Our rental and theatre customers keep asking for an LED light that washes a backdrop in mixed colour, and we have nothing to offer them. It's for indoor stages. It stands on the floor about 1 m from the cloth, or hangs base up from a pipe, and has to light the cloth to 6 m. Up to 4.5 m I want brightest to dimmest no worse than 3:1, without separate colours showing. Crews set lights end to end, so power and data must loop through. From the desk they want colour, dimming and strobe for the left and right halves separately. They also want to shift the bright band at least 4 degrees up or down and have it stay there with the power off.

Keep it within 600 mm wide, 280 mm high and 400 mm deep with the cables plugged in, and under 18 kg so one person can carry it. It runs on 100 to 240 V, and ten must run at full light on one 16 A, 230 V circuit. IP20 is enough, but no outside surface over 70 °C. Mains, five-pin DMX and network each need an in and an out, on standard D-size sockets (24 mm hole, two M3 holes placed diagonally at 19 x 24 mm). It hangs on two standard omega brackets, each with two quarter-turn studs 106 mm apart and feet that need a 44 mm wide flat. Hung, it mustn't break at ten times its weight. Whatever people carry it by should take four times its weight. It also needs a point for a safety wire that catches it after a 300 mm drop; allow 5 kN.

We'll build 2,000 a year. We have a general metal shop with cutting, folding, welding, machining and painting, an assembly floor, and regular suppliers for castings, forgings, extrusions, mouldings, springs, glass, electronics and catalogue parts.

---

**1. What the cloth asks of the beam**

With the cloth 1 m away, the light falling on it drops with the cube of the path length. At 4.5 m up the path is 4.61 m, so that spot needs about 4.61³ = 98 times the intensity of a spot level with the light. A symmetrical beam can't do this. The beam needs a strong peak high up and a weak tail towards the foot.

I tilt the lens face 42 degrees from horizontal, which aims its axis 48 degrees above the floor. Curved prism ribs on the inner face of each output lens throw the peak another 25 degrees up, to about 73 degrees. An asymmetric reflector is the usual alternative. It loses because each colour chip would sit at a different place in its focus and fringe the cloth.

**2. Eight emitters, run below their rating**

The halves need equal numbers. At a 63 mm pitch, ten lenses take 630 mm and break the 600 mm limit, so there are eight, four to a zone. Between butted lights the end lenses are 74 mm apart, 11 mm more than the pitch.

Ten lights on 16 A allows 230 × 16 / 10 = 368 W each at a power factor of 1. Eight six-colour emitters at their full 40 W would draw about 320 / 0.81 = 395 W after supply and driver losses. I run each colour string at 1.5 A: 12 strings × 1.5 A × about 12 V = 216 W at the emitters, and about 280 W from the mains.

**3. Mixing colour before the lens**

Each emitter shines into a 25 mm glass rod that flares from 5 x 5 to 6 x 10 mm. A ray at 30 degrees inside the glass crosses a 5 mm width every 8.7 mm, so it reflects up to three times. The frosted exit evens out what is left. The rod's flange rests on two posts of a moulded holder, which set a 0.6 mm gap to the emitter. Two arms snap over the flange, so nothing touches the reflecting sides.

The output lens is solid acrylic. In one shot it would be 13 mm thick and slow to cool, with a risk of sink marks. It is moulded as a ribbed core under a dome 5.6 mm thick at the crown. A notch in the rim keeps the ribs level.

**4. Moving the bright band**

Tilting the whole light engine would move two heat sinks of about 1.7 kg each, and all their leads. Instead, eight 13 g cylinder lenses of 50 mm focus ride on one folded aluminium carrier, between the rods and the output lenses.

- The carrier slides on two 6 mm rods, 6 mm each way. A simple lens would tip the beam atan(6/50) = 7 degrees; through the real optics I estimate 5.
- A size 11 stepper turns an M5 x 0.8 screw. Its lead angle is atan(0.8 / (π × 4.5)) = 3.2 degrees, well below the friction angle of acetal on steel (5.7 degrees even at a coefficient of 0.1), so the setting holds without current.
- The bushes' collars meet the end rails as hard stops. A magnet and sensor read the position, so no homing move is needed.

**5. Getting the heat out within 280 mm**

About 150 W of heat leaves the emitters. Without fans, at 5 W/m²K and 40 K, that takes 0.75 m². Free convection also needs about twice this fin spacing. Fifteen fins a sink would then have to be 104 mm tall, which raises the sloping engine by 48 mm and the housing to 291 mm.

With two 92 mm fans, each sink has 30 fins, 40 mm tall, at 7.9 mm pitch. The pair gives 2 × 30 × 2 × 0.04 × 0.12 = 0.58 m² on the fin sides. If the fans move 70 m³/h together, 280 W warms the air by 12 K. Air enters mainly through slots underneath and leaves at the rear. The sink bases keep most of it off the optics.

Each emitter's copper plate lies on the sink on heat paste. Two screws clamp holder, board and plate as one stack.

**6. A housing hung between two bulkheads**

Two 1.5 mm steel bulkheads carry the panels, the base and the light engine. The supply and boards lie on the base, under the engine.

Top cover, front wall and rear panel are aluminium. In steel they would add about 3.4 kg and take the light from 15.5 to 18.9 kg, over the limit. The end covers are die-cast, because their stepped outline, rounded rim and screw bosses would take many folds and welds in sheet.

The sockets sit on a lower rear face, set in 56 mm. That leaves 120 mm for plugs and cable bends within the 400 mm depth; a flat back would leave 64 mm.

**7. Hanging, carrying and catching it**

Ten times 15.5 kg is 1,520 N; I size for 1,600 N. Four quarter-turn receptacles stand in one line, by my estimate 3 mm from the centre of mass. Their flanges bear on the inside of the base, so their screws carry none of the pull.

A 6 mm S355 adaptor under the base takes the load to the bulkheads. If it worked alone, the bending moment at the inner receptacles would be 400 N × (126 + 20) mm = 58 N·m. With the holes and full countersinks taken out, 36 mm of width is left, so the stress is 58,400 / (36 × 6² / 6) = 270 MPa of 355. The same plate runs forward as a slotted grip.

I allow 25 mm a finger in work gloves, so four need 100 mm, and the slot is 110 x 32 mm. A 13 mm slot would stop many adults' fingers, gloved or not, and 15.5 kg held by the fingertips can drop on a foot. Above the plate, the front wall's underside leaves 44 mm for the fingers to curl. Four times the weight is 608 N; I size for 640 N, square to the plate. The 18 mm front bar then sees 640 × 110 / 4 / (18 × 6² / 6) = 163 MPa at mid-span. The two 15 mm sides see 640 × 41 / (30 × 6² / 6) = 146 MPa where they meet the base. Both are under half of 355.

The safety wire has its own 4 mm S355 lug, bolted flat on the right bulkhead so that both are pulled in their own plane. At 5 kN its neck sees 5,000 × 22 / 683 = 161 MPa.

**8. Making it at 2,000 a year**

- Base, posts, bulkheads, strip, lens frame, front wall and rear panel: laser cut, folded as needed and powder coated. Holes stay clear of bends, and earth points are masked.
- Baffle, carrier and rails: cut and folded aluminium, left bare.
- Top cover: cut, then pressed, with a 1 mm emboss on 45 degree walls.
- End covers: die-cast A380, 2.5 mm walls, 2.5 degrees of draft, bosses cored, then drilled and tapped M4.
- Heat sinks: extruded 6063, sawn, drilled and tapped.
- Lens surrounds: moulded PC-ABS, chrome plated. Slots at one end let them grow when warm.
- Rod holders: moulded PPS, which stands the heat beside the emitters.
- Bought: emitters, rods, cylinder lenses, supply, filter, fans, motor with screw and nut, sensor, display, sockets, receptacles, feet and fasteners.

**9. Order of assembly**

1. Press nuts, studs and standoffs into the sheets.
2. Solder the emitters to their boards, snap the rods into the holders and screw the stacks to the sinks.
3. Build the carrier, rails, rods and motor; check the travel; screw this drive to the sinks.
4. Fit the receptacles, supply, boards, adaptor and posts to the base.
5. Join the bulkheads with the baffle, add the safety lug, and screw this cradle to the base. Add the feet.
6. Lower the engine on to three studs in each bulkhead, which hold it while it is screwed. Add the end covers.
7. Fit the lens face with the front wall, then the rear panel, then the top cover. Test earth and insulation, and calibrate the colours.

**10. Check against the brief**

| Target | Verdict |
|---|---|
| 600 wide, 280 high | Met: 515 and 243 mm |
| 400 deep with cables | Housing 338 mm over its screw heads; to be tested with the stiffest cable |
| 18 kg | Met: 15.5 kg |
| 3:1 up to 4.5 m, light to 6 m | To be tested; estimated 2.5:1, and 4.5:1 by 6 m |
| No separate colours | To be tested |
| Halves controlled separately | Wired as two zones of four, each with its own driver board; software to be tested |
| Band shift of 4 degrees | To be tested; estimated 5 |
| Setting holds unpowered | Met: 3.2 degree lead angle, under the 5.7 degree friction angle |
| 100 to 240 V, ten on 16 A | Voltage met by the supply's range. Current not shown: 10 × 280 / 230 = 12.2 A holds at a power factor of 1, and 16 A needs at least 0.77. The supply must be specified with power factor correction, and the inrush of ten checked against the breaker |
| IP20 | Met: widest slot 8 mm, under the 12 mm test finger and 12.5 mm ball |
| 70 °C surface | To be tested |
| Looped D-size sockets | Met: six, with 24 mm holes and M3 screws at 19 x 24 mm |
| Omega brackets | Met: 106 mm pairs on 44 mm flats |
| Ten times weight | To be tested |
| Four times weight on the grip | To be tested |
| 300 mm drop | To be tested |

Weak spots that stay open:

- The base may start to yield locally at about 1,000 N, between six and seven times the weight. Ten times is a proof against breaking, not a working load. Whether the yielded base still holds 1,520 N must be worked out before release; if it doesn't, its 2 mm sheet must be thicker.
- In a fall the worst anchor screw carries 3.6 kN, which is 400 MPa of bearing in the 1.5 mm bulkhead. The holes may stretch, so a light that has fallen must be inspected. I have yet to work out their tear-out; if it fails, the bulkhead needs a doubler there.
- Total light output is not proven. It has to be measured on the cloth up to 6 m, and the buyer must be asked what level is enough.

design.py (build123d, millimetres) builds the pieces and their assembly, and ends with product, the parts list, where each made piece names the folder of its shop programs. Its other words: bodies: what moves as one, the first standing still; joins: how the copies of a body hold; joints: a tree, each at 0 in the pose drawn; flexible: thin and springy; stops: copies that meet at the end of a range; couples: gears, screws, belts and cables; cables: drawn only; order: each copy with the way it comes from, and how far; show: about six seconds of the product at work; carries: the load of its use; yearly: how many are made in a year; spec: the ratings, loads, sizes and flows of such a product. Part 1 of 2:

FILE: design.py
"""Eight-lens LED cyclorama light with a motorised beam shift."""
from functools import cache
from math import cos, radians, sin, sqrt, tan

from build123d import *


# Housing
WIDTH, FRONT, REAR, TOP, FLOOR = 515, -168, 168, 240, 17
HALF = 242.5  # the bulkheads' outer faces, and the ends of the panels
WIDE = 250.5  # the ends of the lens face
SKIN, STEEL, THIN, BASE_T = 2, 1.5, 1, 2  # sheets; an inside radius without a name is one thickness
BROW, LIP, LIP_R = -94, 228, 3  # the top cover's front face and the lower edge of its lips
WALL, SHOULDER, LEDGE = FRONT + THIN, 152, 177.5  # the front wall's face, where it widens, its top
CHIN, CHIN_R = 61, 18
CHIN_BACK = -42
BACK, SHELF, SHELF_R = 112, 110, 14  # the step under the rear overhang
POST_Y, POST_X, POST_END = -116, 217, (197.5, -52)
NOSE, ARM_END = (64, -101), (193, -49.5)  # the base's tapered arms
ADAPTOR_T, GRIP_SLOT = 6, (110, 32)  # the slot takes four gloved fingers
OMEGA_PITCH, OMEGA_PAD = 106, 44  # a standard omega bracket's two quarter-turn studs, and the flat that its feet lie on
OMEGA_X, HANG_Y, BARREL_D = 158, -22, 12  # both brackets stand in line under the centre of mass
ANCHOR_T, ANCHOR_EYE, ANCHOR_D, ANCHOR_R = 4, (130, 62), 16, 16  # the safety wire's lug
ANCHOR_HOLES = [(y, z) for y in (34, 90) for z in (44, 82)]
FLANGE = 21
CAP_X, CAP_WALL, CAP_DRAFT = HALF + 0.5, 2.5, 2.5
CAP_DEPTH = WIDTH / 2 - CAP_X
CAP_BOSSES = [(-140, 100), (-20, 220), (140, 176)]
BOSS_THREAD, BOSS_DRILL = 8.5, 10.5  # depths of their M4 holes
CAP_HOLE = (91, 62)
EMBOSS = 1

# Light engine, in the frame of the lens face: x across, v up the slope, w outward
ANGLE, PITCH = 42, 63
SLOPE = Plane((0, -103, 203.5), x_dir=(1, 0, 0), z_dir=(0, -sin(radians(ANGLE)), cos(radians(ANGLE))))
CELLS = [(n - 3.5) * PITCH for n in range(8)]
ZONE_X = 2 * PITCH
WINDOW_W, WINDOW_V = 54, (-42, 27)
FRAME_T = 2
LENS_D, SKIRT_H, DOME_D, DOME_H, LENS_RIM, LENS_RIM_T = 52, 6, 45, 15, 57, 2
CORE_D, CORE_EDGE, CORE_H, KEY_D = 43, 3, 7.4, 3  # the lens's inner layer, and the notch that keeps its ribs level
RIB_PITCH, RIB_H, RIB_RISER, RIB_R = 2, 2, 0.2, 5  # curved prisms throw the peak 25 degrees up the cloth and a tail down to its foot
SURROUND_T, APERTURE = 3.5, 46
STANDOFF_H, STRIP_V, STRIP_HOLE, BROW_HOLE = 8, -67, 4.8, 4  # wide holes: these screws cross several bends and coats
SEAT_W = STANDOFF_H - FRAME_T + SKIN  # the front wall's sloping flange, under the strip
STUD_V, TONGUE_V, GROWTH = 22, 43.5, 1.2  # the slots in the long mouldings let them grow when warm
SINK_W, SINK_X, SINK_L, SINK_BASE, FIN_H, FIN_PITCH = -55, (1, HALF - STEEL), 120, 8, 40, PITCH / 8
BAFFLE_W = SINK_W - SINK_BASE - FIN_H - 1
PCB, LED_BOARD_X, LED_BOARD_V = 1.6, (-108, 113), 21.5
LED_PLATE, LED_PLATE_T, LED_SIZE, LED_H, LED_WINDOW = (24, 32), 1.6, 6.2, 1.4, 7.2  # each emitter's copper plate is clamped on heat paste between board and sink
HOLDER_T, HOLDER_V, BARB = 2.6, 12, 0.5
ROD_IN, ROD_OUT, ROD_L, ROD_GAP, ROD_FLANGE = 5, (6, 10), 25, 0.6, (11, 13, 2)
ROD_SEAT = LED_H + ROD_GAP + ROD_L - PCB  # the flange's underside, over the board
CARRIER_W, CARRIER_V, CARRIER_LIP = -18.5, 22, 11
FIELD_L, FIELD_W, FIELD_EDGE, FIELD_R = 32, 30, 2, 25.8  # a stock cylinder lens of 50 mm focus
RETAINER_T, RETAINER_H, RETAINER_V = 0.5, 3, 13.2  # the windows' long edges press 0.2 on the lenses' curves
GUIDE_D, GUIDE_W, STROKE, LEAD = 6, -34, 12, 0.8
BUSH_D, SEAT_PLAY, BUSH_PLAY, BUSH_L, COLLAR_D, COLLAR_T = 9, 0.05, 0.1, 5, 12, 5
CLIP_D, CLIP_GROOVE, CLIP_Z = 8, 1.05, -SKIN - 1.25  # groove for a DIN 6799 clip
RAIL_V = CARRIER_V + COLLAR_T + STROKE / 2
GASKET_V, GASKET_W, GASKET_T, SQUEEZE = -38, 15, 8, 2.6  # a dust screen, not a water seal
MOTOR_PILOT, MOTOR_HOLES = 22, 23  # NEMA 11 face

# Electrics
BOARD_L, BOARD_W, BOARD_Y, BOARD_PITCH, BOARD_INSET = 110, 60, 47, 120, 4.5
CHANNELS = [15 * n - 35 for n in range(6)]  # one driver for each colour
LED_PLUGS = {"strings": (108, 0), "thermistor": (66, 9.5)}
DRIVER_PLUGS = {"power": (-49, 12), "dimming": (2, -24), **{n: (x, 24) for n, x in enumerate(CHANNELS)}}
PROCESSOR_PLUGS = {"power": (-49, 8), "zone 1": (-34, -24), "zone 2": (34, -24), "thermistor 1": (-19, -24), "sensor": (-10, -24), "thermistor 2": (-1, -24), "motor": (49, 0),
                   "fan 1": (-37, 24), "fan 2": (-28, 24), "debug": (-16, 24), "display": (2, 24), "DMX": (18, 24), "network": (34.5, 24)}
XH_PITCH = 2.5  # the processor's 24 V outlets are JST XH, which no 2 mm JST PH signal lead fits
SOCKET_D, SOCKET_T, SOCKET_HOLES = 24, 3, [(-9.5, 12), (9.5, -12)]  # D-size panel cut-out
SOCKET_Z, FAN_Z = 70, 177
FAN_SIZE, FAN_T, FAN_HOLES = 92, 25, 82.5  # standard 92 mm fan
FUSE_D, FUSE_FLATS, GROMMET_D = 12, 11, 11
SADDLE_X, LOOM_D, LEAD_D = 12, 8, 3  # P-clips: from screw to eye, and their bores
SCREEN = (60, 46)  # 2.8 inch QVGA
SUPPLY_SIZE, TERMINALS = (180, 76, 31), [(-84, 7), (84, 7)]
SUPPLY_HOLES = [(x, y) for x in (-55, 55) for y in (-28, 28)]  # this and the other units' patterns follow no one catalogue
UNIT_HOLES = [(-15, 0), (15, 0)]
FAN_CORNERS = [(x * FAN_HOLES / 2, y * FAN_HOLES / 2) for x in (-1, 1) for y in (-1, 1)]
DISPLAY_HOLES = [(x, y) for x in (-37, 37) for y in (-24, 24)]
MOTOR_CORNERS = [(x * MOTOR_HOLES / 2, y * MOTOR_HOLES / 2) for x in (-1, 1) for y in (-1, 1)]
BOARD_HOLES = [(x * (BOARD_L / 2 - BOARD_INSET), y * (BOARD_W / 2 - BOARD_INSET)) for x in (-1, 1) for y in (-1, 1)]
NUT_HOLES = [(-9, 0), (9, 0)]
RECEPTACLE_HOLES = [(0, -13), (0, 13)]
HOLDER_HOLES = [(x - ZONE_X, v) for x in CELLS[4:] for v in (-HOLDER_V, HOLDER_V)]
RAIL_HOLES = [(x, v) for x in (4 * FIN_PITCH, 25 * FIN_PITCH) for v in (-51, 51)]
LOOM_HOLES = [(28 * FIN_PITCH, v) for v in (-51, 51)]  # one is used in each zone
SINK_SIDE_V = (-30, 30)
SINK_SEATS = [(-45, -SINK_BASE - 2), (45, -SINK_BASE - 2), (-SINK_L / 2 - 2, -SINK_BASE / 2)]  # studs that carry the engine until it is screwed
CLEAR = {2.5: 2.9, 3: 3.4, 4: 4.5, 5: 5.5, 6: 6.6}
CLINCH = {3: (4.2, 6.3, 1.5), 4: (5.4, 7.9, 2), 5: (6.4, 8.7, 2), 6: (8.7, 11, 4)}  # shank, body, height
STANDOFF_D, CSK_D = {3: 4.2, 4: 7.1}, {3: 6.8, 4: 9.1}

UP, DOWN, AHEAD, BEHIND, LEFT, RIGHT = (0, 0, 1), (0, 0, -1), (0, -1, 0), (0, 1, 0), (-1, 0, 0), (1, 0, 0)
OUT, UPHILL = SLOPE.z_dir, SLOPE.y_dir
FLIP, BOTTOM = Rot(180, 0, 0), (Align.CENTER, Align.CENTER, Align.MIN)


def slope(x, v, w):
    return SLOPE.location * Pos(x, v, w)


def yz(v, w):
    """A point of the slope's frame, seen from the end."""
    return tuple(slope(0, v, w).position)[1:]


def at_y(w, y):
    """Where the sloping plane w meets the upright plane y; at_z likewise."""
    return y, yz(0, w)[1] + (y - yz(0, w)[0]) * tan(radians(ANGLE))


def at_z(w, z):
    return yz(0, w)[0] + (z - yz(0, w)[1]) / tan(radians(ANGLE)), z


def facing(way, points):
    return [Plane(point, z_dir=way).location for point in points]


def paired(way, points):
    """Each place, and its mirror image on the left."""
    return [Plane((s * x, y, z), z_dir=(s * way[0], way[1], way[2])).location for x, y, z in points for s in (-1, 1)]


def around(units, holes, z=0):
    return [unit * Pos(x, y, z) for unit in units for x, y in holes]


def behind(screws, grip):
    """The places of the nuts for these screws."""
    return [at * Pos(0, 0, -grip) * FLIP for at in screws]


def on_back(x, y, z):
    return Plane((x, y, z), x_dir=LEFT, z_dir=BEHIND).location


# Where the units stand
DECK = FLOOR + BASE_T
ZONES = [SLOPE.location * Rot(0, 0, turn) for turn in (180, 0)]
LED_BOARDS = [zone * Pos(ZONE_X, 0, SINK_W + LED_PLATE_T) for zone in ZONES]
HOLDERS = [slope(x, 0, SINK_W + LED_PLATE_T + PCB) for x in CELLS]
LOOM_CLAMPS = [zone * Pos(*hole, SINK_W) for zone, hole in zip(ZONES, LOOM_HOLES)]
LENSES = [slope(x, 0, -FRAME_T - LENS_RIM_T) * Rot(0, 0, 180) for x in CELLS]
GUIDES = [slope(x, -RAIL_V, GUIDE_W) * Rot(-90, 0, 0) for x in (-PITCH, PITCH)]
BUSHES = [slope(x, s * CARRIER_V, GUIDE_W) * Rot(-90 * s, 0, 0) for s in (-1, 1) for x in (-PITCH, PITCH)]
MOTOR = slope(0, -RAIL_V - SKIN, GUIDE_W) * Rot(-90, 0, 0)
NUT = slope(0, SKIN - CARRIER_V, GUIDE_W) * Rot(-90, 0, 0)
SENSOR = slope(0, RAIL_V, GUIDE_W) * Rot(90, 0, 0)
SUPPLY, FILTER, NETWORK = Pos(0, -28, DECK), Pos(-OMEGA_X, HANG_Y, DECK), Pos(OMEGA_X, HANG_Y, DECK)
BOARDS = [Pos(n * BOARD_PITCH, BOARD_Y, FLOOR + STANDOFF_H) for n in (-1, 1, 0)]
SOCKETS = [on_back(x, BACK - STEEL, SOCKET_Z) for x in (-190, -150, 70, 110, 150, 190)]
FUSE = on_back(-110, BACK, SOCKET_Z)
GROMMET = slope(0, -71, BAFFLE_W)  # for the motor's leads
FANS = [on_back(x, REAR - STEEL, FAN_Z) for x in (-140, 140)]  # they blow outward, and so draw air up through the fins
DISPLAY = on_back(0, REAR - STEEL, FAN_Z)
RECEPTACLES = [Pos(x + n * OMEGA_PITCH / 2, HANG_Y, DECK) for x in (-OMEGA_X, OMEGA_X) for n in (-1, 1)]
STUDS = {  # earth studs: the sheet's thickness and their places; the first takes the inlet's earth alone
    "Base": (BASE_T, [Pos(x, 92, DECK) for x in (-165, -140)]),
    "Rear panel": (STEEL, [on_back(-170, BACK - STEEL, 94) * FLIP]),
    "Left bulkhead": (STEEL, facing(RIGHT, [(STEEL - HALF, 70, 130)])),
    "Right bulkhead": (STEEL, facing(LEFT, [(HALF - STEEL, 70, 130)])),
    "Front wall": (SKIN, [Pos(-215, -130, CHIN + SKIN)]),
}
EARTHS = [at for _, places in STUDS.values() for at in places]
FEET = paired(DOWN, [(231, -95, FLOOR), (231, 92, FLOOR)])

# Screws
TOP_SCREWS = paired(UP, [(229.5, y, TOP) for y in (-57, -35, 76)])
LID_SCREWS, SADDLE_SCREWS = facing(UP, [(0, -46, TOP)]), facing(UP, [(0, 76, TOP - EMBOSS)])
BROW_SCREWS = facing(UP, [((n - 1.5) * 145, -82, TOP) for n in range(4)])
FRONT_SCREWS = paired(AHEAD, [(233, WALL, z) for z in (126, 143)])
STRIP_SCREWS = [slope((n - 1.5) * 155, STRIP_V, SEAT_W + THIN) for n in range(4)]
THUMB_SCREWS = [slope(n * PITCH, STRIP_V, SEAT_W + THIN) for n in (-3, -1, 1, 3)]  # for an optional shield
POST_SCREWS = paired(AHEAD, [(x, POST_Y, 28) for x in (226, 238)])
END_SCREWS = paired(RIGHT, [(HALF + CAP_WALL, *CAP_HOLE)])
BOSS_SCREWS = paired(LEFT, [(HALF - STEEL, *boss) for boss in CAP_BOSSES])
REAR_SCREWS = paired(BEHIND, [(231, REAR, z) for z in (140, 212)])
BACK_SCREWS = facing(BEHIND, [(x, BACK, 30) for x in (-130, 0, 130)])
FLOOR_SCREWS = paired(DOWN, [(231, 45, FLOOR)])
ARM_SCREWS = paired(DOWN, [(231, y, FLOOR - ADAPTOR_T) for y in (HANG_Y - 30, HANG_Y + 30)])
ADAPTOR_SCREWS = paired(DOWN, [(38, -86, FLOOR - ADAPTOR_T)])
RECEPTACLE_SCREWS = behind(around(RECEPTACLES, RECEPTACLE_HOLES), BASE_T + ADAPTOR_T)
ANCHOR_SCREWS = facing(RIGHT, [(HALF, *hole) for hole in ANCHOR_HOLES])
SEAT_STUDS = paired(LEFT, [(HALF, *yz(v, SINK_W + w)) for v, w in SINK_SEATS])
HEAD_SCREWS = [slope(n * PITCH, TONGUE_V - 5, -FRAME_T) * FLIP for n in (-3, 0, 3)]
SINK_SCREWS = paired(RIGHT, [(HALF, *yz(v, SINK_W - SINK_BASE / 2)) for v in SINK_SIDE_V])
BAFFLE_SCREWS = paired(RIGHT, [(HALF, *yz(v, BAFFLE_W - 12)) for v in (-35, 35)])
FRAME_STUDS = [slope(n * PITCH, v, 0) * FLIP for n in (-3, -1, 1, 3) for v in (-STUD_V, STUD_V)]
FIELD_SCREWS = [slope(n * PITCH, 0, CARRIER_W + RETAINER_H + RETAINER_T) for n in (-3, -1, 1, 3)]
RAIL_SCREWS = around(ZONES, RAIL_HOLES, SINK_W + SKIN)
GUIDE_SCREWS = behind(GUIDES, SKIN) + [at * Pos(0, 0, 2 * RAIL_V + SKIN) for at in GUIDES]
NUT_SCREWS = behind(around([NUT], NUT_HOLES), SKIN)
MOTOR_SCREWS = around([MOTOR], MOTOR_CORNERS, SKIN)
UNIT_SCREWS = behind(around([SUPPLY], SUPPLY_HOLES) + around([FILTER, NETWORK], UNIT_HOLES), BASE_T)
SOCKET_SCREWS, DISPLAY_SCREWS = around(SOCKETS, SOCKET_HOLES, STEEL), around([DISPLAY], DISPLAY_HOLES, STEEL)
FAN_SCREWS = around(FANS, FAN_CORNERS, STEEL)
BULKHEAD_NUTS = {
    3: behind(TOP_SCREWS + FRONT_SCREWS, SKIN + STEEL),
    4: behind(REAR_SCREWS, 2 * STEEL) + behind(FLOOR_SCREWS, BASE_T + STEEL) + behind(END_SCREWS, CAP_WALL + STEEL),
    5: behind(ARM_SCREWS, ADAPTOR_T + BASE_T + STEEL),
    6: behind(FEET, BASE_T + STEEL),
}


def section(points, t, radii=()):
    """A folded sheet seen along its bends: one face runs through the points, the metal lies to its left."""
    with BuildSketch() as sketch:
        with BuildLine():
            FilletPolyline(*points, radius=radii or 2 * t)
            offset(amount=t, side=Side.LEFT)
        make_face()
    return sketch.sketch


def flange(plane, a, b, height, t=STEEL):
    """A flange folded up from the edge a-b of a sheet that lies on the plane, to the left of that edge."""
    a, b = plane.from_local_coords(a), plane.from_local_coords(b)
    with BuildPart() as part:
        with BuildSketch(Plane(b, x_dir=(b - a).cross(plane.z_dir), z_dir=a - b)):
            add(section([(-t, 0), (2 * t, 0), (2 * t, height)], t))
        extrude(amount=(b - a).length)
    return part.part


def holes(places, d, reach=7):
    """Round holes through the sheet at these places."""
    with Locations(*places):
        Cylinder(d / 2, 2 * reach, mode=Mode.SUBTRACT)


def countersinks(places, size=3, t=SKIN):
    with Locations(*places):
        CounterSinkHole(CLEAR[size] / 2, CSK_D[size] / 2, 2 * t, 90)


def rounded(points, radius):
    with BuildSketch() as sketch:
        with BuildLine():
            FilletPolyline(*points, radius=radius, close=True)
        make_face()
    return sketch.sketch


def dome(d, rise):
    with BuildPart() as part:
        with BuildSketch(Plane.XZ):
            with BuildLine():
                TangentArc((0, rise), (d / 2, 0), tangent=(1, 0))
                Polyline((d / 2, 0), (0, 0), (0, rise))
            make_face()
        revolve()
    return part.part


def symmetric(points):
    return points + [(-x, y) for x, y in reversed(points)]


def make_base():
    bend, tab = 2 * BASE_T, POST_Y + SKIN + 2 * BASE_T
    arm = (Vector(ARM_END) - Vector(NOSE)).normalized()
    inward = Vector(-arm.Y, arm.X)
    end = Vector(ARM_END) + inward * bend
    corner = Vector(NOSE[0] + bend * inward.X / (1 + inward.Y), NOSE[1] + bend)
    back, height = BACK - STEEL - bend, CHIN - 0.5 - FLOOR
    plane = Plane.XY.offset(FLOOR)
    with BuildPart() as part:
        with BuildSketch(plane):
            edge = [corner, end + arm * 6.5, (POST_X + 1.5, tab), (HALF, tab), (HALF, back)]
            Polygon(*symmetric([tuple(point)[:2] for point in edge]), align=None)
        extrude(amount=BASE_T)
        add(flange(plane, corner + arm * 1.2, end, height, BASE_T))
        add(flange(plane, (POST_X + 3.5, tab), (HALF, tab), 18, BASE_T))
        with BuildSketch(Plane((*NOSE, FLOOR + 24), x_dir=arm, z_dir=-inward)):  # air inlets in the arms
            with Locations(*[(26 + 9 * n, 0) for n in range(12)]):
                SlotOverall(24, 5, rotation=90)
        extrude(amount=-BASE_T, mode=Mode.SUBTRACT)
        split(bisect_by=Plane.YZ)
        mirror(about=Plane.YZ)
        add(flange(plane, (1.2 - corner.X, corner.Y), (corner.X - 1.2, corner.Y), height, BASE_T))
        add(flange(plane, (HALF, back), (-HALF, back), FLANGE, BASE_T))
        holes(UNIT_SCREWS, CLEAR[3])
        holes(FLOOR_SCREWS, CLEAR[4])
        holes(ARM_SCREWS, CLEAR[5], 9)
        holes(FEET, CLEAR[6])
        holes(POST_SCREWS + around(BOARDS, BOARD_HOLES, -STANDOFF_H), CLINCH[3][0])
        holes(BACK_SCREWS, CLINCH[4][0])
        holes(ADAPTOR_SCREWS, CLINCH[5][0], 9)
        holes(RECEPTACLES, BARREL_D + 0.5)
        holes(RECEPTACLE_SCREWS, CLEAR[4], 9)
        holes(STUDS["Base"][1], 4)
    return part.part


def make_post(side):
    with BuildPart() as part:
        with BuildSketch(Plane.XY.offset(FLOOR)):
            add(section([POST_END, (POST_X, POST_Y), (WIDE, POST_Y)], SKIN))
        extrude(amount=CHIN - 0.5 - FLOOR)
        countersinks(POST_SCREWS[1::2])
    return part.part if side > 0 else mirror(part.part, Plane.YZ)


def make_adaptor():
    """A slotted grip on two tapered arms. The omega brackets lie on the arms, which take their load to the bulkheads."""
    grip = [(56, -152), (70, -138)]
    front, back, end = HANG_Y - OMEGA_PAD / 2, HANG_Y + OMEGA_PAD / 2, HALF - 1
    arm = [(70, -79), (172, front), (208, front), (218, front - 18), (end, front - 18), (end, back + 18), (218, back + 18), (208, back), (90, back), (45, -30)]
    with BuildPart() as part:
        with BuildSketch(Plane.XY.offset(FLOOR)):
            add(rounded(symmetric(grip + arm), 6))
            with Locations((0, -118)):
                RectangleRounded(*GRIP_SLOT, 10, mode=Mode.SUBTRACT)
        extrude(amount=-ADAPTOR_T)
        holes(ADAPTOR_SCREWS + ARM_SCREWS, 6)
        holes(around([SUPPLY], SUPPLY_HOLES[::2]) + around([FILTER, NETWORK], UNIT_HOLES), 7, 9)
        holes(RECEPTACLES, BARREL_D + 0.5, 9)
        countersinks(RECEPTACLE_SCREWS, 4, ADAPTOR_T)
    return part.part


def make_bulkhead(side):
    bend, plane = 2 * STEEL, Plane.YZ.offset(-HALF)
    low, high, front, rear = DECK + bend, TOP - SKIN - bend, WALL + SKIN + bend, REAR - STEEL - bend
    post, back, brow, chin, face = POST_Y + 7, BACK - 8, -63, CHIN + SKIN + 2, -17
    with BuildPart() as part:
        with BuildSketch(plane):
            Polygon((post, low), (back, low), (back, SHELF + 3), (rear - 10, SHELF + 3), (rear, SHELF + 13), (rear, high), (brow, high),
                    at_y(face, brow), at_z(face, SHOULDER - 1), (front, SHOULDER - 1), (front, chin + 16), (front + 16, chin), (post, chin), align=None)
        extrude(amount=STEEL)
        add(flange(plane, (post + 3, low), (back, low), FLANGE))
        add(flange(plane, (rear, 128), (rear, 224), FLANGE))
        add(flange(plane, (rear - 5, high), (brow, high), FLANGE))
        add(flange(plane, (front, SHOULDER - 1), (front, 90), FLANGE))
        for size, nuts in BULKHEAD_NUTS.items():
            holes(nuts[::2], CLINCH[size][0], 3)
        holes((SINK_SCREWS + BAFFLE_SCREWS + BOSS_SCREWS)[::2], CLEAR[4])
        holes(STUDS["Left bulkhead"][1] + SEAT_STUDS[::2], 4)
        if side > 0:
            holes(facing(LEFT, [(-HALF, *hole) for hole in ANCHOR_HOLES]), CLEAR[6])
    return part.part if side < 0 else mirror(part.part, Plane.YZ)

def end_outline():
    rim, seat = 4, SEAT_W + THIN + 0.5
    corners = {(REAR, TOP): 5, (BROW, TOP): 4, at_y(rim, BROW): 4, at_z(rim, LEDGE + 1): 4, at_z(seat, LEDGE + 1): 4, at_y(seat, FRONT): 4,
               (FRONT, CHIN - 1): CHIN_R, (POST_Y, CHIN - 1): 1, (POST_Y, FLOOR): 4, (BACK, FLOOR): 4, (BACK, SHELF): 2, (REAR, SHELF): SHELF_R}
    return rounded(list(corners), list(corners.values()))


@cache
def end_body():
    """The outside of the right end cover, before it is hollowed: z points outward from the rim's edge."""
    with BuildPart() as part:
        extrude(end_outline(), CAP_DEPTH, dir=UP, taper=CAP_DRAFT)
        fillet(part.faces().sort_by(Axis.Z)[-1].edges(), 1.5)
        with BuildSketch():  # two pads on the top rim
            with Locations((-40, TOP + 0.5), (146, TOP + 0.5)):
                RectangleRounded(27, 5, 1.5)
        extrude(amount=9, taper=CAP_DRAFT)
        with BuildSketch(Plane.XY.offset(CAP_DEPTH)):  # the ring round the badge field
            with Locations((18, 143)):
                Circle(56)
                Circle(53.5, mode=Mode.SUBTRACT)
        extrude(amount=-0.6, mode=Mode.SUBTRACT)
        with Locations((*CAP_HOLE, CAP_WALL - 0.5)):
            Cone(4.2, 4.9, CAP_DEPTH, align=BOTTOM, mode=Mode.SUBTRACT)
    return part.part


def end_casting(side):
    inner, seat, cut = CAP_DEPTH - CAP_WALL, HALF - CAP_X, WIDE + 0.5 - CAP_X
    with BuildPart() as hollow:
        extrude(offset(end_outline(), -CAP_WALL, mode=Mode.PRIVATE), inner, dir=UP, taper=CAP_DRAFT)
        fillet(hollow.faces().sort_by(Axis.Z)[-1].edges(), 0.8)
        with BuildSketch():  # the rim is cut back beside the lens face and the post
            with Locations((FRONT - 5, SHOULDER - 0.5)):
                Rectangle(90, LIP - SHOULDER, align=Align.MIN)
            with Locations((POST_Y - 5, FLOOR - 5)):
                Rectangle(11, CHIN - FLOOR + 5, align=Align.MIN)
        extrude(amount=cut, taper=CAP_DRAFT)
    with BuildPart() as part:
        add(end_body())
        add(hollow.part, mode=Mode.SUBTRACT)
        with Locations(*[(*boss, seat) for boss in CAP_BOSSES]):
            Cone(4.3, 5, inner - seat, align=BOTTOM)
            Cone(1.55, 1.3, 7, align=BOTTOM, mode=Mode.SUBTRACT)  # a cored lead for the drill
        with Locations((*CAP_HOLE, seat)):
            Cone(6.6, 7.3, inner - seat, align=BOTTOM)
            Cone(2.45, 2.3, CAP_WALL, align=BOTTOM, mode=Mode.SUBTRACT)
        fillet([edge for edge in part.edges().filter_by_position(Axis.Z, inner - 0.01, inner + 0.01) if edge.is_closed and edge.radius > 4.9], 1)
        with Locations((*CAP_HOLE, seat + CAP_WALL)):
            Cone(4.2, 4.9, CAP_DEPTH, align=BOTTOM, mode=Mode.SUBTRACT)
    return part.part if side > 0 else mirror(part.part, Plane.YZ)


def boss_holes(side):
    return facing(DOWN, [(side * y, z, HALF - CAP_X) for y, z in CAP_BOSSES])


def make_end_cover(side):
    with BuildPart() as part:
        add(end_casting(side))
        holes(boss_holes(side), 4, BOSS_THREAD)
        holes(boss_holes(side), 3.3, BOSS_DRILL)
    return part.part


TOP_SLOTS = [(-114 + 10 * n, 151, 14, 7.5, 90) for n in range(18)] + [(x, -21, 26, 3, 0) for x in (-197, 197)]  # x, y, length, width, turn


def top_form(over=0):
    """The top cover as pressed, without its holes."""
    band = symmetric([(60, 91), (170, -6), (216, -6), (216, -40), (176, -40), (53, 62)][::-1])
    with BuildSketch() as fields:
        add(rounded(band, 4))
        with Locations((0, -12)):
            RectangleRounded(142, 46, 4)
    with BuildPart() as part:
        with BuildSketch(Plane.YZ):
            add(section([(REAR, LIP - over), (REAR, TOP), (BROW, TOP), (BROW, LIP - over)], SKIN, LIP_R + SKIN))
        extrude(amount=HALF + over, both=True)
        for field in fields.faces():
            under = offset(field, SKIN * tan(radians(22.5)), mode=Mode.PRIVATE)
            extrude(Pos(0, 0, TOP - SKIN) * under, EMBOSS, dir=DOWN, taper=45)
            extrude(Pos(0, 0, TOP) * field, EMBOSS, dir=DOWN, taper=45, mode=Mode.SUBTRACT)
    return part.part


def make_top_cover():
    with BuildPart() as part:
        add(top_form())
        with BuildSketch(Plane.XY.offset(TOP)):
            for x, y, length, width, turn in TOP_SLOTS:
                with Locations((x, y)):
                    SlotOverall(length, width, rotation=turn)
        extrude(amount=-SKIN - EMBOSS, mode=Mode.SUBTRACT)
        holes(BROW_SCREWS, BROW_HOLE)
        countersinks(TOP_SCREWS + SADDLE_SCREWS + LID_SCREWS)
    return part.part


def make_front_wall():
    tip = (at_z(0.3, LEDGE - SKIN)[0], LEDGE)
    with BuildPart() as part:
        with BuildSketch(Plane.YZ):
            add(section([tip, at_z(SEAT_W, LEDGE), at_y(SEAT_W, WALL), (WALL, CHIN), (CHIN_BACK, CHIN)], SKIN, [2 * SKIN, 2 * SKIN, CHIN_R]))
        extrude(amount=WIDE, both=True)
        with Locations((-WIDE, 0, 0), (WIDE, 0, 0)):
            Box(2 * (WIDE - HALF), WIDTH, SHOULDER, align=BOTTOM, mode=Mode.SUBTRACT)
        with BuildSketch(Plane.XY.offset(CHIN)):  # notches for the bulkheads, and air inlets under the fins
            with Locations((-HALF, POST_Y + 4), (HALF, POST_Y + 4)):
                Rectangle(2 * STEEL + 2, 80, align=(Align.CENTER, Align.MIN))
            with Locations((0, -123)), GridLocations(11, 1, 37, 1):
                SlotOverall(40, 8, rotation=90)
        extrude(amount=SKIN, mode=Mode.SUBTRACT)
        countersinks(FRONT_SCREWS)
        holes(STRIP_SCREWS, STRIP_HOLE, 4)
        holes(THUMB_SCREWS, CLINCH[3][0], 4)
        holes(STUDS["Front wall"][1], 4)
    return part.part


def make_strip():
    face = SEAT_W + THIN
    with BuildPart() as part:
        with BuildSketch(Plane.YZ):
            add(section([yz(STRIP_V + 9, face), at_y(face, FRONT), (FRONT, SHOULDER)], THIN))
        extrude(amount=WIDE, both=True)
        holes(STRIP_SCREWS, STRIP_HOLE, 2)
        holes(THUMB_SCREWS, CLEAR[3], 2)
    return part.part


def make_rear_panel():
    with BuildPart() as part:
        with BuildSketch(Plane.YZ):
            add(section([(BACK, FLOOR), (BACK, SHELF), (REAR, SHELF), (REAR, LIP - 1)], STEEL, [STEEL, SHELF_R]))
        extrude(amount=HALF, both=True)
        with BuildSketch(*FANS):
            for y in range(-36, 37, 9):
                length = round(sqrt(44**2 - y**2)) - 2
                with Locations((-2 - length / 2, y), (2 + length / 2, y)):
                    SlotOverall(length, 6.5)
        extrude(amount=STEEL, mode=Mode.SUBTRACT)
        with BuildSketch(DISPLAY):
            RectangleRounded(SCREEN[0] + 1, SCREEN[1] + 1, 1)
        extrude(amount=STEEL, mode=Mode.SUBTRACT)
        with BuildSketch(FUSE):
            Circle(FUSE_D / 2 + 0.15)
            Rectangle(2 * FUSE_D, FUSE_FLATS + 0.3, mode=Mode.INTERSECT)
        extrude(amount=-STEEL, mode=Mode.SUBTRACT)
        holes(SOCKETS, SOCKET_D)
        with Locations((HALF, BACK, ANCHOR_EYE[1])):  # a notch for the anchor plate
            Box(2 * (STEEL + ANCHOR_T + 1), 4 * STEEL, 2 * ANCHOR_R + 2, mode=Mode.SUBTRACT)
        holes(STUDS["Rear panel"][1], 4)
        holes(SOCKET_SCREWS + DISPLAY_SCREWS, CLEAR[3])
        holes(REAR_SCREWS + BACK_SCREWS + FAN_SCREWS, CLEAR[4])
    return part.part


def make_anchor_plate():
    """The safety wire's lug. It is bolted flat on the right bulkhead, so that a fall loads both in their own plane."""
    (front, low), *_, (rear, high) = ANCHOR_HOLES
    (y, z), r, edge = ANCHOR_EYE, ANCHOR_R, 10
    outline = [(front - edge, low - edge), (rear + edge - 2, low - edge), (BACK - 4, z - r), (y + r, z - r),
               (y + r, z + r), (BACK - 4, z + r), (rear + edge - 2, high + edge), (front - edge, high + edge)]
    with BuildPart() as part:
        extrude(rounded(outline, [8, 8, 4, r - 1, r - 1, 4, 8, 8]), ANCHOR_T, dir=UP)
        holes([ANCHOR_EYE], ANCHOR_D)
        holes(ANCHOR_HOLES, CLEAR[6])
        holes([CAP_HOLE], 10)  # clears the end screw's nut
    return part.part


def make_baffle():
    plane, edge = Plane(slope(0, 0, BAFFLE_W) * Rot(0, 180, 0)), HALF - 3 * STEEL
    with BuildPart() as part:
        with BuildSketch(plane):
            with Locations((0, -13)):
                RectangleRounded(2 * edge, 146, 3)
        extrude(amount=STEEL)
        add(flange(plane, (edge, -48), (edge, 48), FLANGE))
        add(flange(plane, (-edge, 48), (-edge, -48), FLANGE))
        holes(BAFFLE_SCREWS, CLINCH[4][0], 4)
        holes([GROMMET], GROMMET_D)
    return part.part


def make_lens_frame():
    with BuildPart() as part:
        with BuildSketch(SLOPE):
            add(rounded(symmetric([(WIDE, STRIP_V - 8), (WIDE, 32), (HALF - 4, 32), (HALF - 4, TONGUE_V)]), 1.5))
            with Locations(*[(x, sum(WINDOW_V) / 2) for x in CELLS]):
                RectangleRounded(WINDOW_W, WINDOW_V[1] - WINDOW_V[0], 1, mode=Mode.SUBTRACT)
        extrude(amount=-FRAME_T)
        holes(FRAME_STUDS, 3)
        holes(STRIP_SCREWS, STANDOFF_D[4], 12)
        holes(HEAD_SCREWS, CLEAR[3])
    return part.part


def head_rail_section():
    """A bar under the top cover's brow; its sloping face is screwed on the lens frame's tongue."""
    top, front, rear = TOP - SKIN, BROW + SKIN + LIP_R + 0.5, yz(TONGUE_V + 1, 0)
    return [(front, top), (front, LIP + 2), yz(TONGUE_V - 10, 0), rear, (rear[0], top)]


def make_head_rail():
    with BuildPart() as part:
        with BuildSketch(Plane.YZ):
            Polygon(*head_rail_section(), align=None)
        extrude(amount=HALF - 2, both=True)
        holes(BROW_SCREWS, 3, 14)
        holes(HEAD_SCREWS, 3, FRAME_T + 7.2)
        holes(HEAD_SCREWS, 2.5, FRAME_T + 8.5)
    return part.part


def core_blank():
    """The lens core without its ribs."""
    with BuildPart() as part:
        Cylinder(CORE_D / 2, CORE_EDGE, align=BOTTOM)
        with Locations((0, 0, CORE_EDGE)):
            add(dome(CORE_D, CORE_H - CORE_EDGE))
    return part.part


def make_lens_core():
    """The first shot of a lens. Its ribs run across the light, and -y points up the slope."""
    field, tips = CORE_D / 2 - 1, 0.1
    with BuildSketch() as groove:
        with BuildLine():
            Polyline((RIB_RISER - RIB_PITCH, 0), (RIB_RISER, 0), (0, RIB_H))
            RadiusArc((0, RIB_H), (RIB_RISER - RIB_PITCH, 0), RIB_R)
        make_face()
    with BuildPart() as grooves:
        with BuildSketch(Plane.YZ.shift_origin((0, 0, tips))):
            with Locations((0.5, 0)), GridLocations(RIB_PITCH, 1, 20, 1):
                add(groove.sketch)
            Rectangle(CORE_D, tips, align=(Align.CENTER, Align.MAX))
        extrude(amount=field, both=True)
        Cone(field, field - 0.1, CORE_EDGE, align=BOTTOM, mode=Mode.INTERSECT)
    return core_blank() - grooves.part


def make_lens():
    """A solid lens, moulded over its core in a second shot: the shop moulds no wall over 6 mm."""
    skirt, crown, rim = LENS_D / 2, DOME_D / 2, LENS_RIM / 2
    with BuildPart() as part:
        with BuildSketch(Plane.XZ):
            with BuildLine():
                TangentArc((0, DOME_H), (crown, SKIRT_H), tangent=(1, 0))
                FilletPolyline((crown, SKIRT_H), (skirt - 0.3, SKIRT_H), (skirt, LENS_RIM_T), (rim - 0.05, LENS_RIM_T), radius=[1.5, 0.5])
                Polyline((rim - 0.05, LENS_RIM_T), (rim, 0), (crown, 0), (CORE_D / 2, LENS_RIM_T), (0, LENS_RIM_T), (0, DOME_H))
            make_face()
        revolve()
        add(Pos(0, 0, LENS_RIM_T) * core_blank(), mode=Mode.SUBTRACT)
        holes([(rim + 0.2, 0)], KEY_D)
    return part.part


def make_surround():
    """Four bright cells, each with a keyed lens seat; z points into the housing."""
    cells = [(x - ZONE_X, 0) for x in CELLS[4:]]
    with BuildPart() as part:
        with BuildSketch():
            with Locations((0, -sum(WINDOW_V) / 2)):
                RectangleRounded(2 * (WIDE - ZONE_X), WINDOW_V[1] - WINDOW_V[0] + 8, 2)
        extrude(amount=SURROUND_T, taper=2)
        with Locations(*cells):
            Cone(LENS_RIM / 2 + 0.25, LENS_RIM / 2 + 0.15, LENS_RIM_T, align=BOTTOM, mode=Mode.SUBTRACT)
            Cone(APERTURE / 2 + 0.1, APERTURE / 2, SURROUND_T, align=BOTTOM, mode=Mode.SUBTRACT)
            with Locations((-LENS_RIM / 2 - 0.2, 0)):
                Cylinder(KEY_D / 2 - 0.2, LENS_RIM_T, align=BOTTOM)
        holes([(-PITCH, -STUD_V), (-PITCH, STUD_V)], CLEAR[3])
        with BuildSketch():
            with Locations((PITCH, -STUD_V), (PITCH, STUD_V)):
                SlotOverall(CLEAR[3] + GROWTH, CLEAR[3])
        extrude(amount=SURROUND_T, taper=-1, mode=Mode.SUBTRACT)
    return part.part


def make_gasket():
    """At its free thickness: the motor rail squeezes it by a third."""
    with BuildPart() as part:
        Box(2 * (HALF - 3), GASKET_W, GASKET_T, align=BOTTOM)
    return part.part


def sink_section():
    """The heat sink's profile, as x and z: tapered fins under a flat face."""
    points = [(SINK_X[1], -SINK_BASE), (SINK_X[1], 0), (SINK_X[0], 0), (SINK_X[0], -SINK_BASE)]
    for x in [(n + 0.5) * FIN_PITCH for n in range(30)]:
        points += [(x - 1.7, -SINK_BASE), (x - 1.1, -SINK_BASE - FIN_H), (x + 1.1, -SINK_BASE - FIN_H), (x + 1.7, -SINK_BASE)]
    return points


def make_heat_sink():
    with BuildPart() as part:
        with BuildSketch(Plane.XZ):
            Polygon(*sink_section(), align=None)
        extrude(amount=SINK_L / 2, both=True)
        holes([(ZONE_X + x, v) for x, v in HOLDER_HOLES], 3, SINK_BASE)
        holes(RAIL_HOLES + LOOM_HOLES, 4, SINK_BASE)
        sides = facing(RIGHT, [(SINK_X[1], v, -SINK_BASE / 2) for v in SINK_SIDE_V])
        holes(sides, 4, 11)
        holes(sides, 3.3, 14)
    return part.part


def make_led_board():
    with BuildPart() as part:
        with BuildSketch():
            with Locations((sum(LED_BOARD_X) / 2, 0)):
                Rectangle(LED_BOARD_X[1] - LED_BOARD_X[0], 2 * LED_BOARD_V)
            with GridLocations(PITCH, 1, 4, 1):
                RectangleRounded(LED_WINDOW, LED_WINDOW, 1, mode=Mode.SUBTRACT)
        extrude(amount=PCB)
        holes(HOLDER_HOLES, 3.2)
    return part.part


def make_board():
    """The bare driver and processor boards."""
    with BuildPart() as part:
        Box(BOARD_L, BOARD_W, PCB, align=BOTTOM)
        holes(BOARD_HOLES, 3.2)
    return part.part


def holder_room():
    """The room in which the rod hangs free, up to the barbs, and a relief over the emitter's solder joints."""
    height = ROD_SEAT + ROD_FLANGE[2] + 0.05
    draft = 2 * height * tan(radians(1))
    with BuildPart() as part:
        with BuildSketch():
            Rectangle(ROD_OUT[0] + 1.8 + draft, ROD_FLANGE[1] + 0.2 + draft)
        extrude(amount=height, taper=1)
        Box(12, 9, 0.8, align=BOTTOM)
    return part.part


def make_holder():
    """Two posts seat the rod's flange and two arms snap over it, so that nothing touches its reflecting sides."""
    (width, length, t), lead = ROD_FLANGE, 2.5
    top, catch = ROD_SEAT + t + lead, length / 2 - BARB
    with BuildPart() as part:
        with BuildSketch():
            RectangleRounded(17, 2 * HOLDER_V + 9, 4)
        extrude(amount=HOLDER_T, taper=1)
        for size, height in (((width + 3.5, 8), ROD_SEAT + 1.5), ((6, length + 4), top)):
            with BuildSketch(Plane.XY.offset(HOLDER_T)):
                Rectangle(*size)
            extrude(amount=height - HOLDER_T, taper=1)
        fillet(part.faces().filter_by(Plane.XY).sort_by(Axis.Z)[1].inner_wires()[0].edges(), 0.5)
        add(holder_room(), mode=Mode.SUBTRACT)
        with Locations((0, 0, ROD_SEAT)):
            Box(width + 0.2, 2 * catch, t + lead, align=BOTTOM, mode=Mode.SUBTRACT)
        with BuildSketch(Plane.YZ):
            Polygon(*symmetric([(catch, top - lead + 0.6), (catch + 1.1, top)]), align=None)
        extrude(amount=width, both=True, mode=Mode.SUBTRACT)
        holes([(0, -HOLDER_V), (0, HOLDER_V)], CLEAR[3])
    return part.part


def make_carrier():
    low = GUIDE_W - 9
    with BuildPart() as part:
        with BuildSketch(Plane.YZ):
            add(section([yz(CARRIER_V, low), yz(CARRIER_V, CARRIER_W), yz(-CARRIER_V, CARRIER_W), yz(-CARRIER_V, low)], SKIN))
        extrude(amount=HALF - 3.5, both=True)
        with BuildSketch(Plane(slope(0, 0, CARRIER_W - CARRIER_LIP) * Rot(90, 0, 0))):  # beyond the bushes, the flanges leave room for the LED plugs and leads
            with Locations((-HALF, 0), (HALF, 0)):
                RectangleRounded(2 * (HALF - PITCH - 17), 30, 4, align=(Align.CENTER, Align.MAX))
        extrude(amount=CARRIER_V, both=True, mode=Mode.SUBTRACT)
        with BuildSketch(SLOPE.offset(CARRIER_W)):
            with GridLocations(PITCH, 1, 8, 1):
                RectangleRounded(FIELD_L - 8, FIELD_W - 2, 2)
        extrude(amount=-SKIN, mode=Mode.SUBTRACT)
        holes(FIELD_SCREWS, STANDOFF_D[3])
        holes(BUSHES, BUSH_D)
        holes([NUT], 7)
        holes(NUT_SCREWS, CLEAR[3])
    return part.part


def make_retainer():
    """A spring strip whose windows centre four field lenses and press them on the carrier."""
    with BuildPart() as part:
        with BuildSketch():
            RectangleRounded(3 * PITCH + FIELD_L + 6, FIELD_W + 8, 3)
            with GridLocations(PITCH, 1, 4, 1):
                Rectangle(FIELD_L + 0.4, 2 * RETAINER_V, mode=Mode.SUBTRACT)
        extrude(amount=RETAINER_T)
        holes([(-PITCH, 0), (PITCH, 0)], CLEAR[3])
    return part.part


def make_bush():
    """Its collar is the carrier's stop."""
    with BuildPart() as part:
        Cylinder(COLLAR_D / 2, COLLAR_T, align=BOTTOM)
        with Locations(FLIP):
            Cylinder((BUSH_D - SEAT_PLAY) / 2, BUSH_L, align=BOTTOM)
        chamfer(part.edges().sort_by(Axis.Z)[0], 0.4)
        add(turned((COLLAR_D, CLIP_Z, CLIP_Z + CLIP_GROOVE), bore=CLIP_D), mode=Mode.SUBTRACT)
        Hole((GUIDE_D + BUSH_PLAY) / 2)
    return part.part

def make_rail(side):
    """The angles that tie the heat sinks together and hold the guide rods; the lower one carries the motor and screens the optics."""
    high, length = (GUIDE_W + 10, 210) if side > 0 else (-FRAME_T - SURROUND_T - GASKET_T + SQUEEZE, HALF - 3)
    points = [yz(side * RAIL_V, high), yz(side * RAIL_V, SINK_W), yz(side * (SINK_L / 2 - 1), SINK_W)]
    if side < 0:
        points.insert(0, yz(GASKET_V - GASKET_W / 2 - 1, high))
    with BuildPart() as part:
        with BuildSketch(Plane.YZ):
            add(section(points[::side], SKIN))
        extrude(amount=length, both=True)
        holes(RAIL_SCREWS, CLEAR[4], 4)
        holes(GUIDE_SCREWS, CLEAR[3])  # the rods are set to the bushes before these screws are tightened
        if side > 0:
            holes([SENSOR], 8.3)
        else:
            holes([MOTOR], MOTOR_PILOT + 0.3)
            holes(MOTOR_SCREWS, CLEAR[2.5])
    return part.part


# Bought parts, drawn by their outsides
def turned(*steps, bore=0):
    """Round steps (diameter, from, to) along z."""
    with BuildPart() as part:
        for d, low, high in steps:
            with Locations((0, 0, low)):
                Cylinder(d / 2, high - low, align=BOTTOM)
        if bore:
            Hole(bore / 2)
    return part.part


@cache
def standard(code):
    kind, size = code.split()
    d, length, *_ = [float(n) for n in size.lstrip("M").split("x")] + [0]
    if kind == "CLINCH":
        return turned((CLINCH[d][0], -0.9, 0), (CLINCH[d][1], 0, CLINCH[d][2]), bore=d)
    if kind in ("STUD", "MAGNET"):
        return turned((d, 0, length))
    if kind == "STANDOFF":
        return turned((STANDOFF_D[d], 0, length), bore=d)
    if kind == "DIN6799":
        return turned((2 * d, 0, 1), bore=d) - Pos(d, 0) * Box(2 * d, 0.85 * d, d)
    with BuildPart() as part:
        if kind in ("ISO4032", "ISO4035", "ISO10511"):
            flats, height = {3: (5.5, 2.4), 4: (7, 3.2), 6: (10, 5.2), 8: (13, 4)}[d]
            with BuildSketch():
                RegularPolygon(flats / 2, 6, major_radius=False)
                Circle(d / 2, mode=Mode.SUBTRACT)
            extrude(amount=height)
            if kind == "ISO10511":
                add(turned((0.94 * flats, height, d + 1), bore=d))
            return part.part
        head, height = {"ISO7380": (1.9 * d, 0.55 * d), "ISO4762": (1.5 * d + 1, d), "ISO10642": (2.24 * d, 0)}.get(kind, (1.88 * d, 0.78 * d))
        add(turned((d, -length, 0)))
        if height:
            Cylinder(head / 2, height, align=BOTTOM)
            fillet(part.edges().sort_by(Axis.Z)[-1], height * (0.1 if kind == "ISO4762" else 0.8))
        else:
            with Locations(FLIP):
                Cone(head / 2, d / 2, (head - d) / 2, align=BOTTOM)
        with BuildSketch(Plane.XY.offset(height)):
            RegularPolygon(0.36 * d, 6)
        extrude(amount=-0.35 * d, mode=Mode.SUBTRACT)
    return part.part


def make_unit(size, tapped, d=3, depth=6, extra=None):
    """A boxed unit that stands on z = 0, with tapped holes in that face."""
    with BuildPart() as part:
        Box(*size, align=BOTTOM)
        chamfer(part.edges().filter_by(Axis.Z), 2)
        if extra:
            add(extra)
        holes(tapped, d, depth)
    return part.part


def make_led():
    with BuildPart() as part:
        Box(*LED_PLATE, LED_PLATE_T, align=BOTTOM)
        Box(LED_SIZE, LED_SIZE, LED_PLATE_T + LED_H, align=BOTTOM)
        holes([(0, -HOLDER_V), (0, HOLDER_V)], 3.2)
    return part.part


def make_mixing_rod():
    with BuildPart() as part:
        for z, size in ((ROD_SEAT - ROD_L, (ROD_IN, ROD_IN)), (ROD_SEAT, ROD_OUT)):
            with BuildSketch(Plane.XY.offset(z)):
                Rectangle(*size)
        loft()
        with Locations((0, 0, ROD_SEAT)):
            Box(*ROD_FLANGE, align=BOTTOM)
    return part.part


def make_field_lens():
    half = FIELD_W / 2
    with BuildPart() as part:
        with BuildSketch(Plane.YZ):
            with BuildLine():
                Polyline((half, FIELD_EDGE), (half, 0), (-half, 0), (-half, FIELD_EDGE))
                RadiusArc((-half, FIELD_EDGE), (half, FIELD_EDGE), FIELD_R)
            make_face()
        extrude(amount=FIELD_L / 2, both=True)
    return part.part


def make_fuse_holder():
    with BuildPart() as part:
        with BuildSketch():
            Circle(FUSE_D / 2)
            Rectangle(2 * FUSE_D, FUSE_FLATS, mode=Mode.INTERSECT)
        extrude(amount=-30)
        add(turned((15, 0, 6)))
    return part.part


def make_socket(mouth):
    with BuildPart() as part:
        with BuildSketch():
            RectangleRounded(26, 31, 3)
        extrude(amount=-SOCKET_T)
        add(turned((SOCKET_D - 0.4, -28, 3)))
        with BuildSketch(Plane.XY.offset(3)):
            if mouth == "network":
                Rectangle(12, 10)
            else:
                Circle(10)
                Circle({"mains": 6, "data": 7.8}[mouth], mode=Mode.SUBTRACT)
            if mouth == "data":
                with PolarLocations(4.5, 5, 0, 225):
                    Circle(0.8)
        extrude(amount=-15, mode=Mode.SUBTRACT)
        holes(SOCKET_HOLES, 3.2)
    return part.part


def make_fan():
    with BuildPart() as part:
        with BuildSketch():
            RectangleRounded(FAN_SIZE, FAN_SIZE, 5)
            Circle(44, mode=Mode.SUBTRACT)
            Circle(17)
            with PolarLocations(30, 4):
                Rectangle(30, 3)
        extrude(amount=-FAN_T)
        with Locations((0, 0, -13)), PolarLocations(29, 4, 45):
            Box(26, 22, 1.2, rotation=(35, 0, 0))
        holes(FAN_CORNERS, 4.3, FAN_T)
    return part.part


def make_foot():
    with BuildPart() as part:
        Cone(14.5, 14, FLOOR, align=BOTTOM)
        fillet(part.edges().sort_by(Axis.Z)[-1], 2.5)
        add(turned((6, -10, 0)))
    return part.part


def make_thumb_screw():
    with BuildPart() as part:
        add(turned((3, -6, 0), (8, 0, 2)))
        with BuildSketch(Plane.YZ):
            with Locations((0, 4.5)):
                SlotOverall(14, 6)
        extrude(amount=1.8, both=True)
    return part.part


def make_receptacle():
    """Its flange bears on the inside of the base, so the screws carry none of the hanging load."""
    mouth = -BASE_T - ADAPTOR_T
    with BuildPart() as part:
        with BuildSketch():
            SlotOverall(36, 16, rotation=90)
        extrude(amount=4)
        add(turned((BARREL_D, mouth, 8)))
        holes(RECEPTACLE_HOLES, 4)
        with BuildSketch(Plane.XY.offset(mouth)):
            Circle(3.5)
            SlotOverall(10, 3)
        extrude(amount=13, mode=Mode.SUBTRACT)
    return part.part


def make_motor():
    with BuildPart() as part:
        with Locations(FLIP):
            add(make_unit((28, 28, 32), MOTOR_CORNERS, 2.5, 3.5))
        add(turned((MOTOR_PILOT, 0, SKIN)))
        holes([(0, 0)], 5.1, 25)
    return part.part


def make_lead_nut():
    with BuildPart() as part:
        with BuildSketch():
            SlotOverall(26, 11)
        extrude(amount=6)
        add(turned((10, 0, 14)))
        Hole(2.5)
        holes(NUT_HOLES, 3)
    return part.part


def make_guide_rod():
    with BuildPart() as part:
        Cylinder(GUIDE_D / 2, 2 * RAIL_V, align=BOTTOM)
        holes([(0, 0, 0), (0, 0, 2 * RAIL_V)], 3, 8)
    return part.part


def saddle_eye(bore):
    return Pos(SADDLE_X, 0, bore / 2 + 1.2)


def make_saddle(bore, screw):
    """A P-clip, which opens to take its leads."""
    with BuildPart() as part:
        with Locations((-5, 0)):
            Box(SADDLE_X + 5, 10, 1, align=(Align.MIN, Align.CENTER, Align.MIN))
        with Locations(saddle_eye(bore) * Rot(90, 0, 0)):
            Cylinder(bore / 2 + 1, 10)
            Cylinder(bore / 2, 10, mode=Mode.SUBTRACT)
        Hole(CLEAR[screw] / 2)
    return part.part


# Screws of the adaptor, receptacles, feet, heat sinks and beam shift take thread locker; pressed-in parts really go in before the powder coat
STANDARD = {  # name: standard part, places, and for pressed-in parts the sheet that holds them
    "Top screw": ("ISO10642 M3x6", TOP_SCREWS),
    "Saddle screw": ("ISO10642 M3x8", SADDLE_SCREWS),
    "Saddle nut": ("ISO10511 M3", behind(SADDLE_SCREWS, SKIN + 1)),
    "Lid earth screw": ("ISO10642 M3x8", LID_SCREWS),
    "Lid earth nut": ("ISO10511 M3", behind(LID_SCREWS, SKIN + 0.8)),
    "Brow screw": ("ISO7380 M3x8", BROW_SCREWS),
    "Head screw": ("ISO7380 M3x8", HEAD_SCREWS),
    "Front screw": ("ISO10642 M3x6", FRONT_SCREWS),
    "Strip screw": ("ISO7045 M4x8", STRIP_SCREWS),
    "Post screw": ("ISO10642 M3x6", POST_SCREWS),
    "End screw": ("ISO4762 M4x8", END_SCREWS),
    "Boss screw": ("ISO4762 M4x8", BOSS_SCREWS),
    "Rear screw": ("ISO7380 M4x8", REAR_SCREWS + BACK_SCREWS),
    "Floor screw": ("ISO7380 M4x8", FLOOR_SCREWS),
    "Adaptor screw": ("ISO7380 M5x12", ADAPTOR_SCREWS + ARM_SCREWS),
    "Receptacle screw": ("ISO10642 M4x12", RECEPTACLE_SCREWS),
    "Anchor screw": ("ISO4762 M6x16", ANCHOR_SCREWS),
    "Loom screw": ("ISO4762 M4x8", around(LOOM_CLAMPS, [(0, 0)], 1)),
    "Sink screw": ("ISO4762 M4x10", SINK_SCREWS),
    "Baffle screw": ("ISO7380 M4x8", BAFFLE_SCREWS),
    "Holder screw": ("ISO7045 M3x12", around(LED_BOARDS, HOLDER_HOLES, PCB + HOLDER_T)),
    "Rail screw": ("ISO4762 M4x10", RAIL_SCREWS),
    "Guide screw": ("ISO7380 M3x8", GUIDE_SCREWS),
    "Field lens screw": ("ISO7380 M3x6", FIELD_SCREWS),
    "Lead nut screw": ("ISO7380 M3x8", NUT_SCREWS),
    "Motor screw": ("ISO4762 M2.5x5", MOTOR_SCREWS),
    "Unit screw": ("ISO7380 M3x6", UNIT_SCREWS),
    "Board screw": ("ISO7045 M3x6", around(BOARDS, BOARD_HOLES, PCB)),
    "Display screw": ("ISO7380 M3x6", DISPLAY_SCREWS),
    "Socket screw": ("ISO7380 M3x10", SOCKET_SCREWS),
    "Socket nut": ("ISO10511 M3", behind(SOCKET_SCREWS, STEEL + SOCKET_T)),
    "Fan screw": ("ISO7380 M4x35", FAN_SCREWS),
    "Fan nut": ("ISO10511 M4", behind(FAN_SCREWS, STEEL + FAN_T)),
    "Bush clip": ("DIN6799 8", around(BUSHES, [(0, 0)], CLIP_Z + CLIP_GROOVE - 1)),
    "Surround nut": ("ISO10511 M3", [at * Pos(0, 0, FRAME_T + SURROUND_T) for at in FRAME_STUDS]),
    "Sensor nut": ("ISO4035 M8x1", behind([SENSOR], SKIN)),
    "Anchor nut": ("ISO10511 M6", behind(ANCHOR_SCREWS, STEEL + ANCHOR_T)),
    "Earth nut": ("ISO4032 M4", around(EARTHS, [(0, 0)], 0.8)),
    "Magnet": ("MAGNET 6x3", [slope(0, CARRIER_V, GUIDE_W) * Rot(-90, 0, 0)]),
    **{f"{sheet} earth stud": ("STUD M4x10", around(places, [(0, 0)], -t), sheet) for sheet, (t, places) in STUDS.items()},
    "Board standoff": ("STANDOFF M3x8", around(BOARDS, BOARD_HOLES, -STANDOFF_H), "Base"),
    "Post nut": ("CLINCH M3", behind(POST_SCREWS, SKIN + BASE_T), "Base"),
    "Back nut": ("CLINCH M4", behind(BACK_SCREWS, STEEL + BASE_T), "Base"),
    "Adaptor nut": ("CLINCH M5", behind(ADAPTOR_SCREWS, ADAPTOR_T + BASE_T), "Base"),
    "Baffle nut": ("CLINCH M4", behind(BAFFLE_SCREWS, 2 * STEEL), "Baffle"),
    "Carrier standoff": ("STANDOFF M3x5", around(FIELD_SCREWS, [(0, 0)], -RETAINER_T - RETAINER_H - SKIN), "Carrier"),
    "Wall nut": ("CLINCH M3", behind(THUMB_SCREWS, THIN + SKIN), "Front wall"),
    "Frame stud": ("STUD M3x10", FRAME_STUDS, "Lens frame"),
    "Frame standoff": ("STANDOFF M4x8", [at * Pos(0, 0, -THIN - SKIN - STANDOFF_H) for at in STRIP_SCREWS], "Lens frame"),
    **{f"{hand} seat stud": ("STUD M4x8", SEAT_STUDS[n::2], f"{hand} bulkhead") for n, hand in enumerate(("Left", "Right"))},
    **{f"{hand} nut M{size}": (f"CLINCH M{size}", nuts[n::2], f"{hand} bulkhead") for n, hand in enumerate(("Left", "Right")) for size, nuts in BULKHEAD_NUTS.items()},
}


def many(piece, places):
    return [at * piece for at in places]


def hardware(name):
    return many(standard(STANDARD[name][0]), STANDARD[name][1])
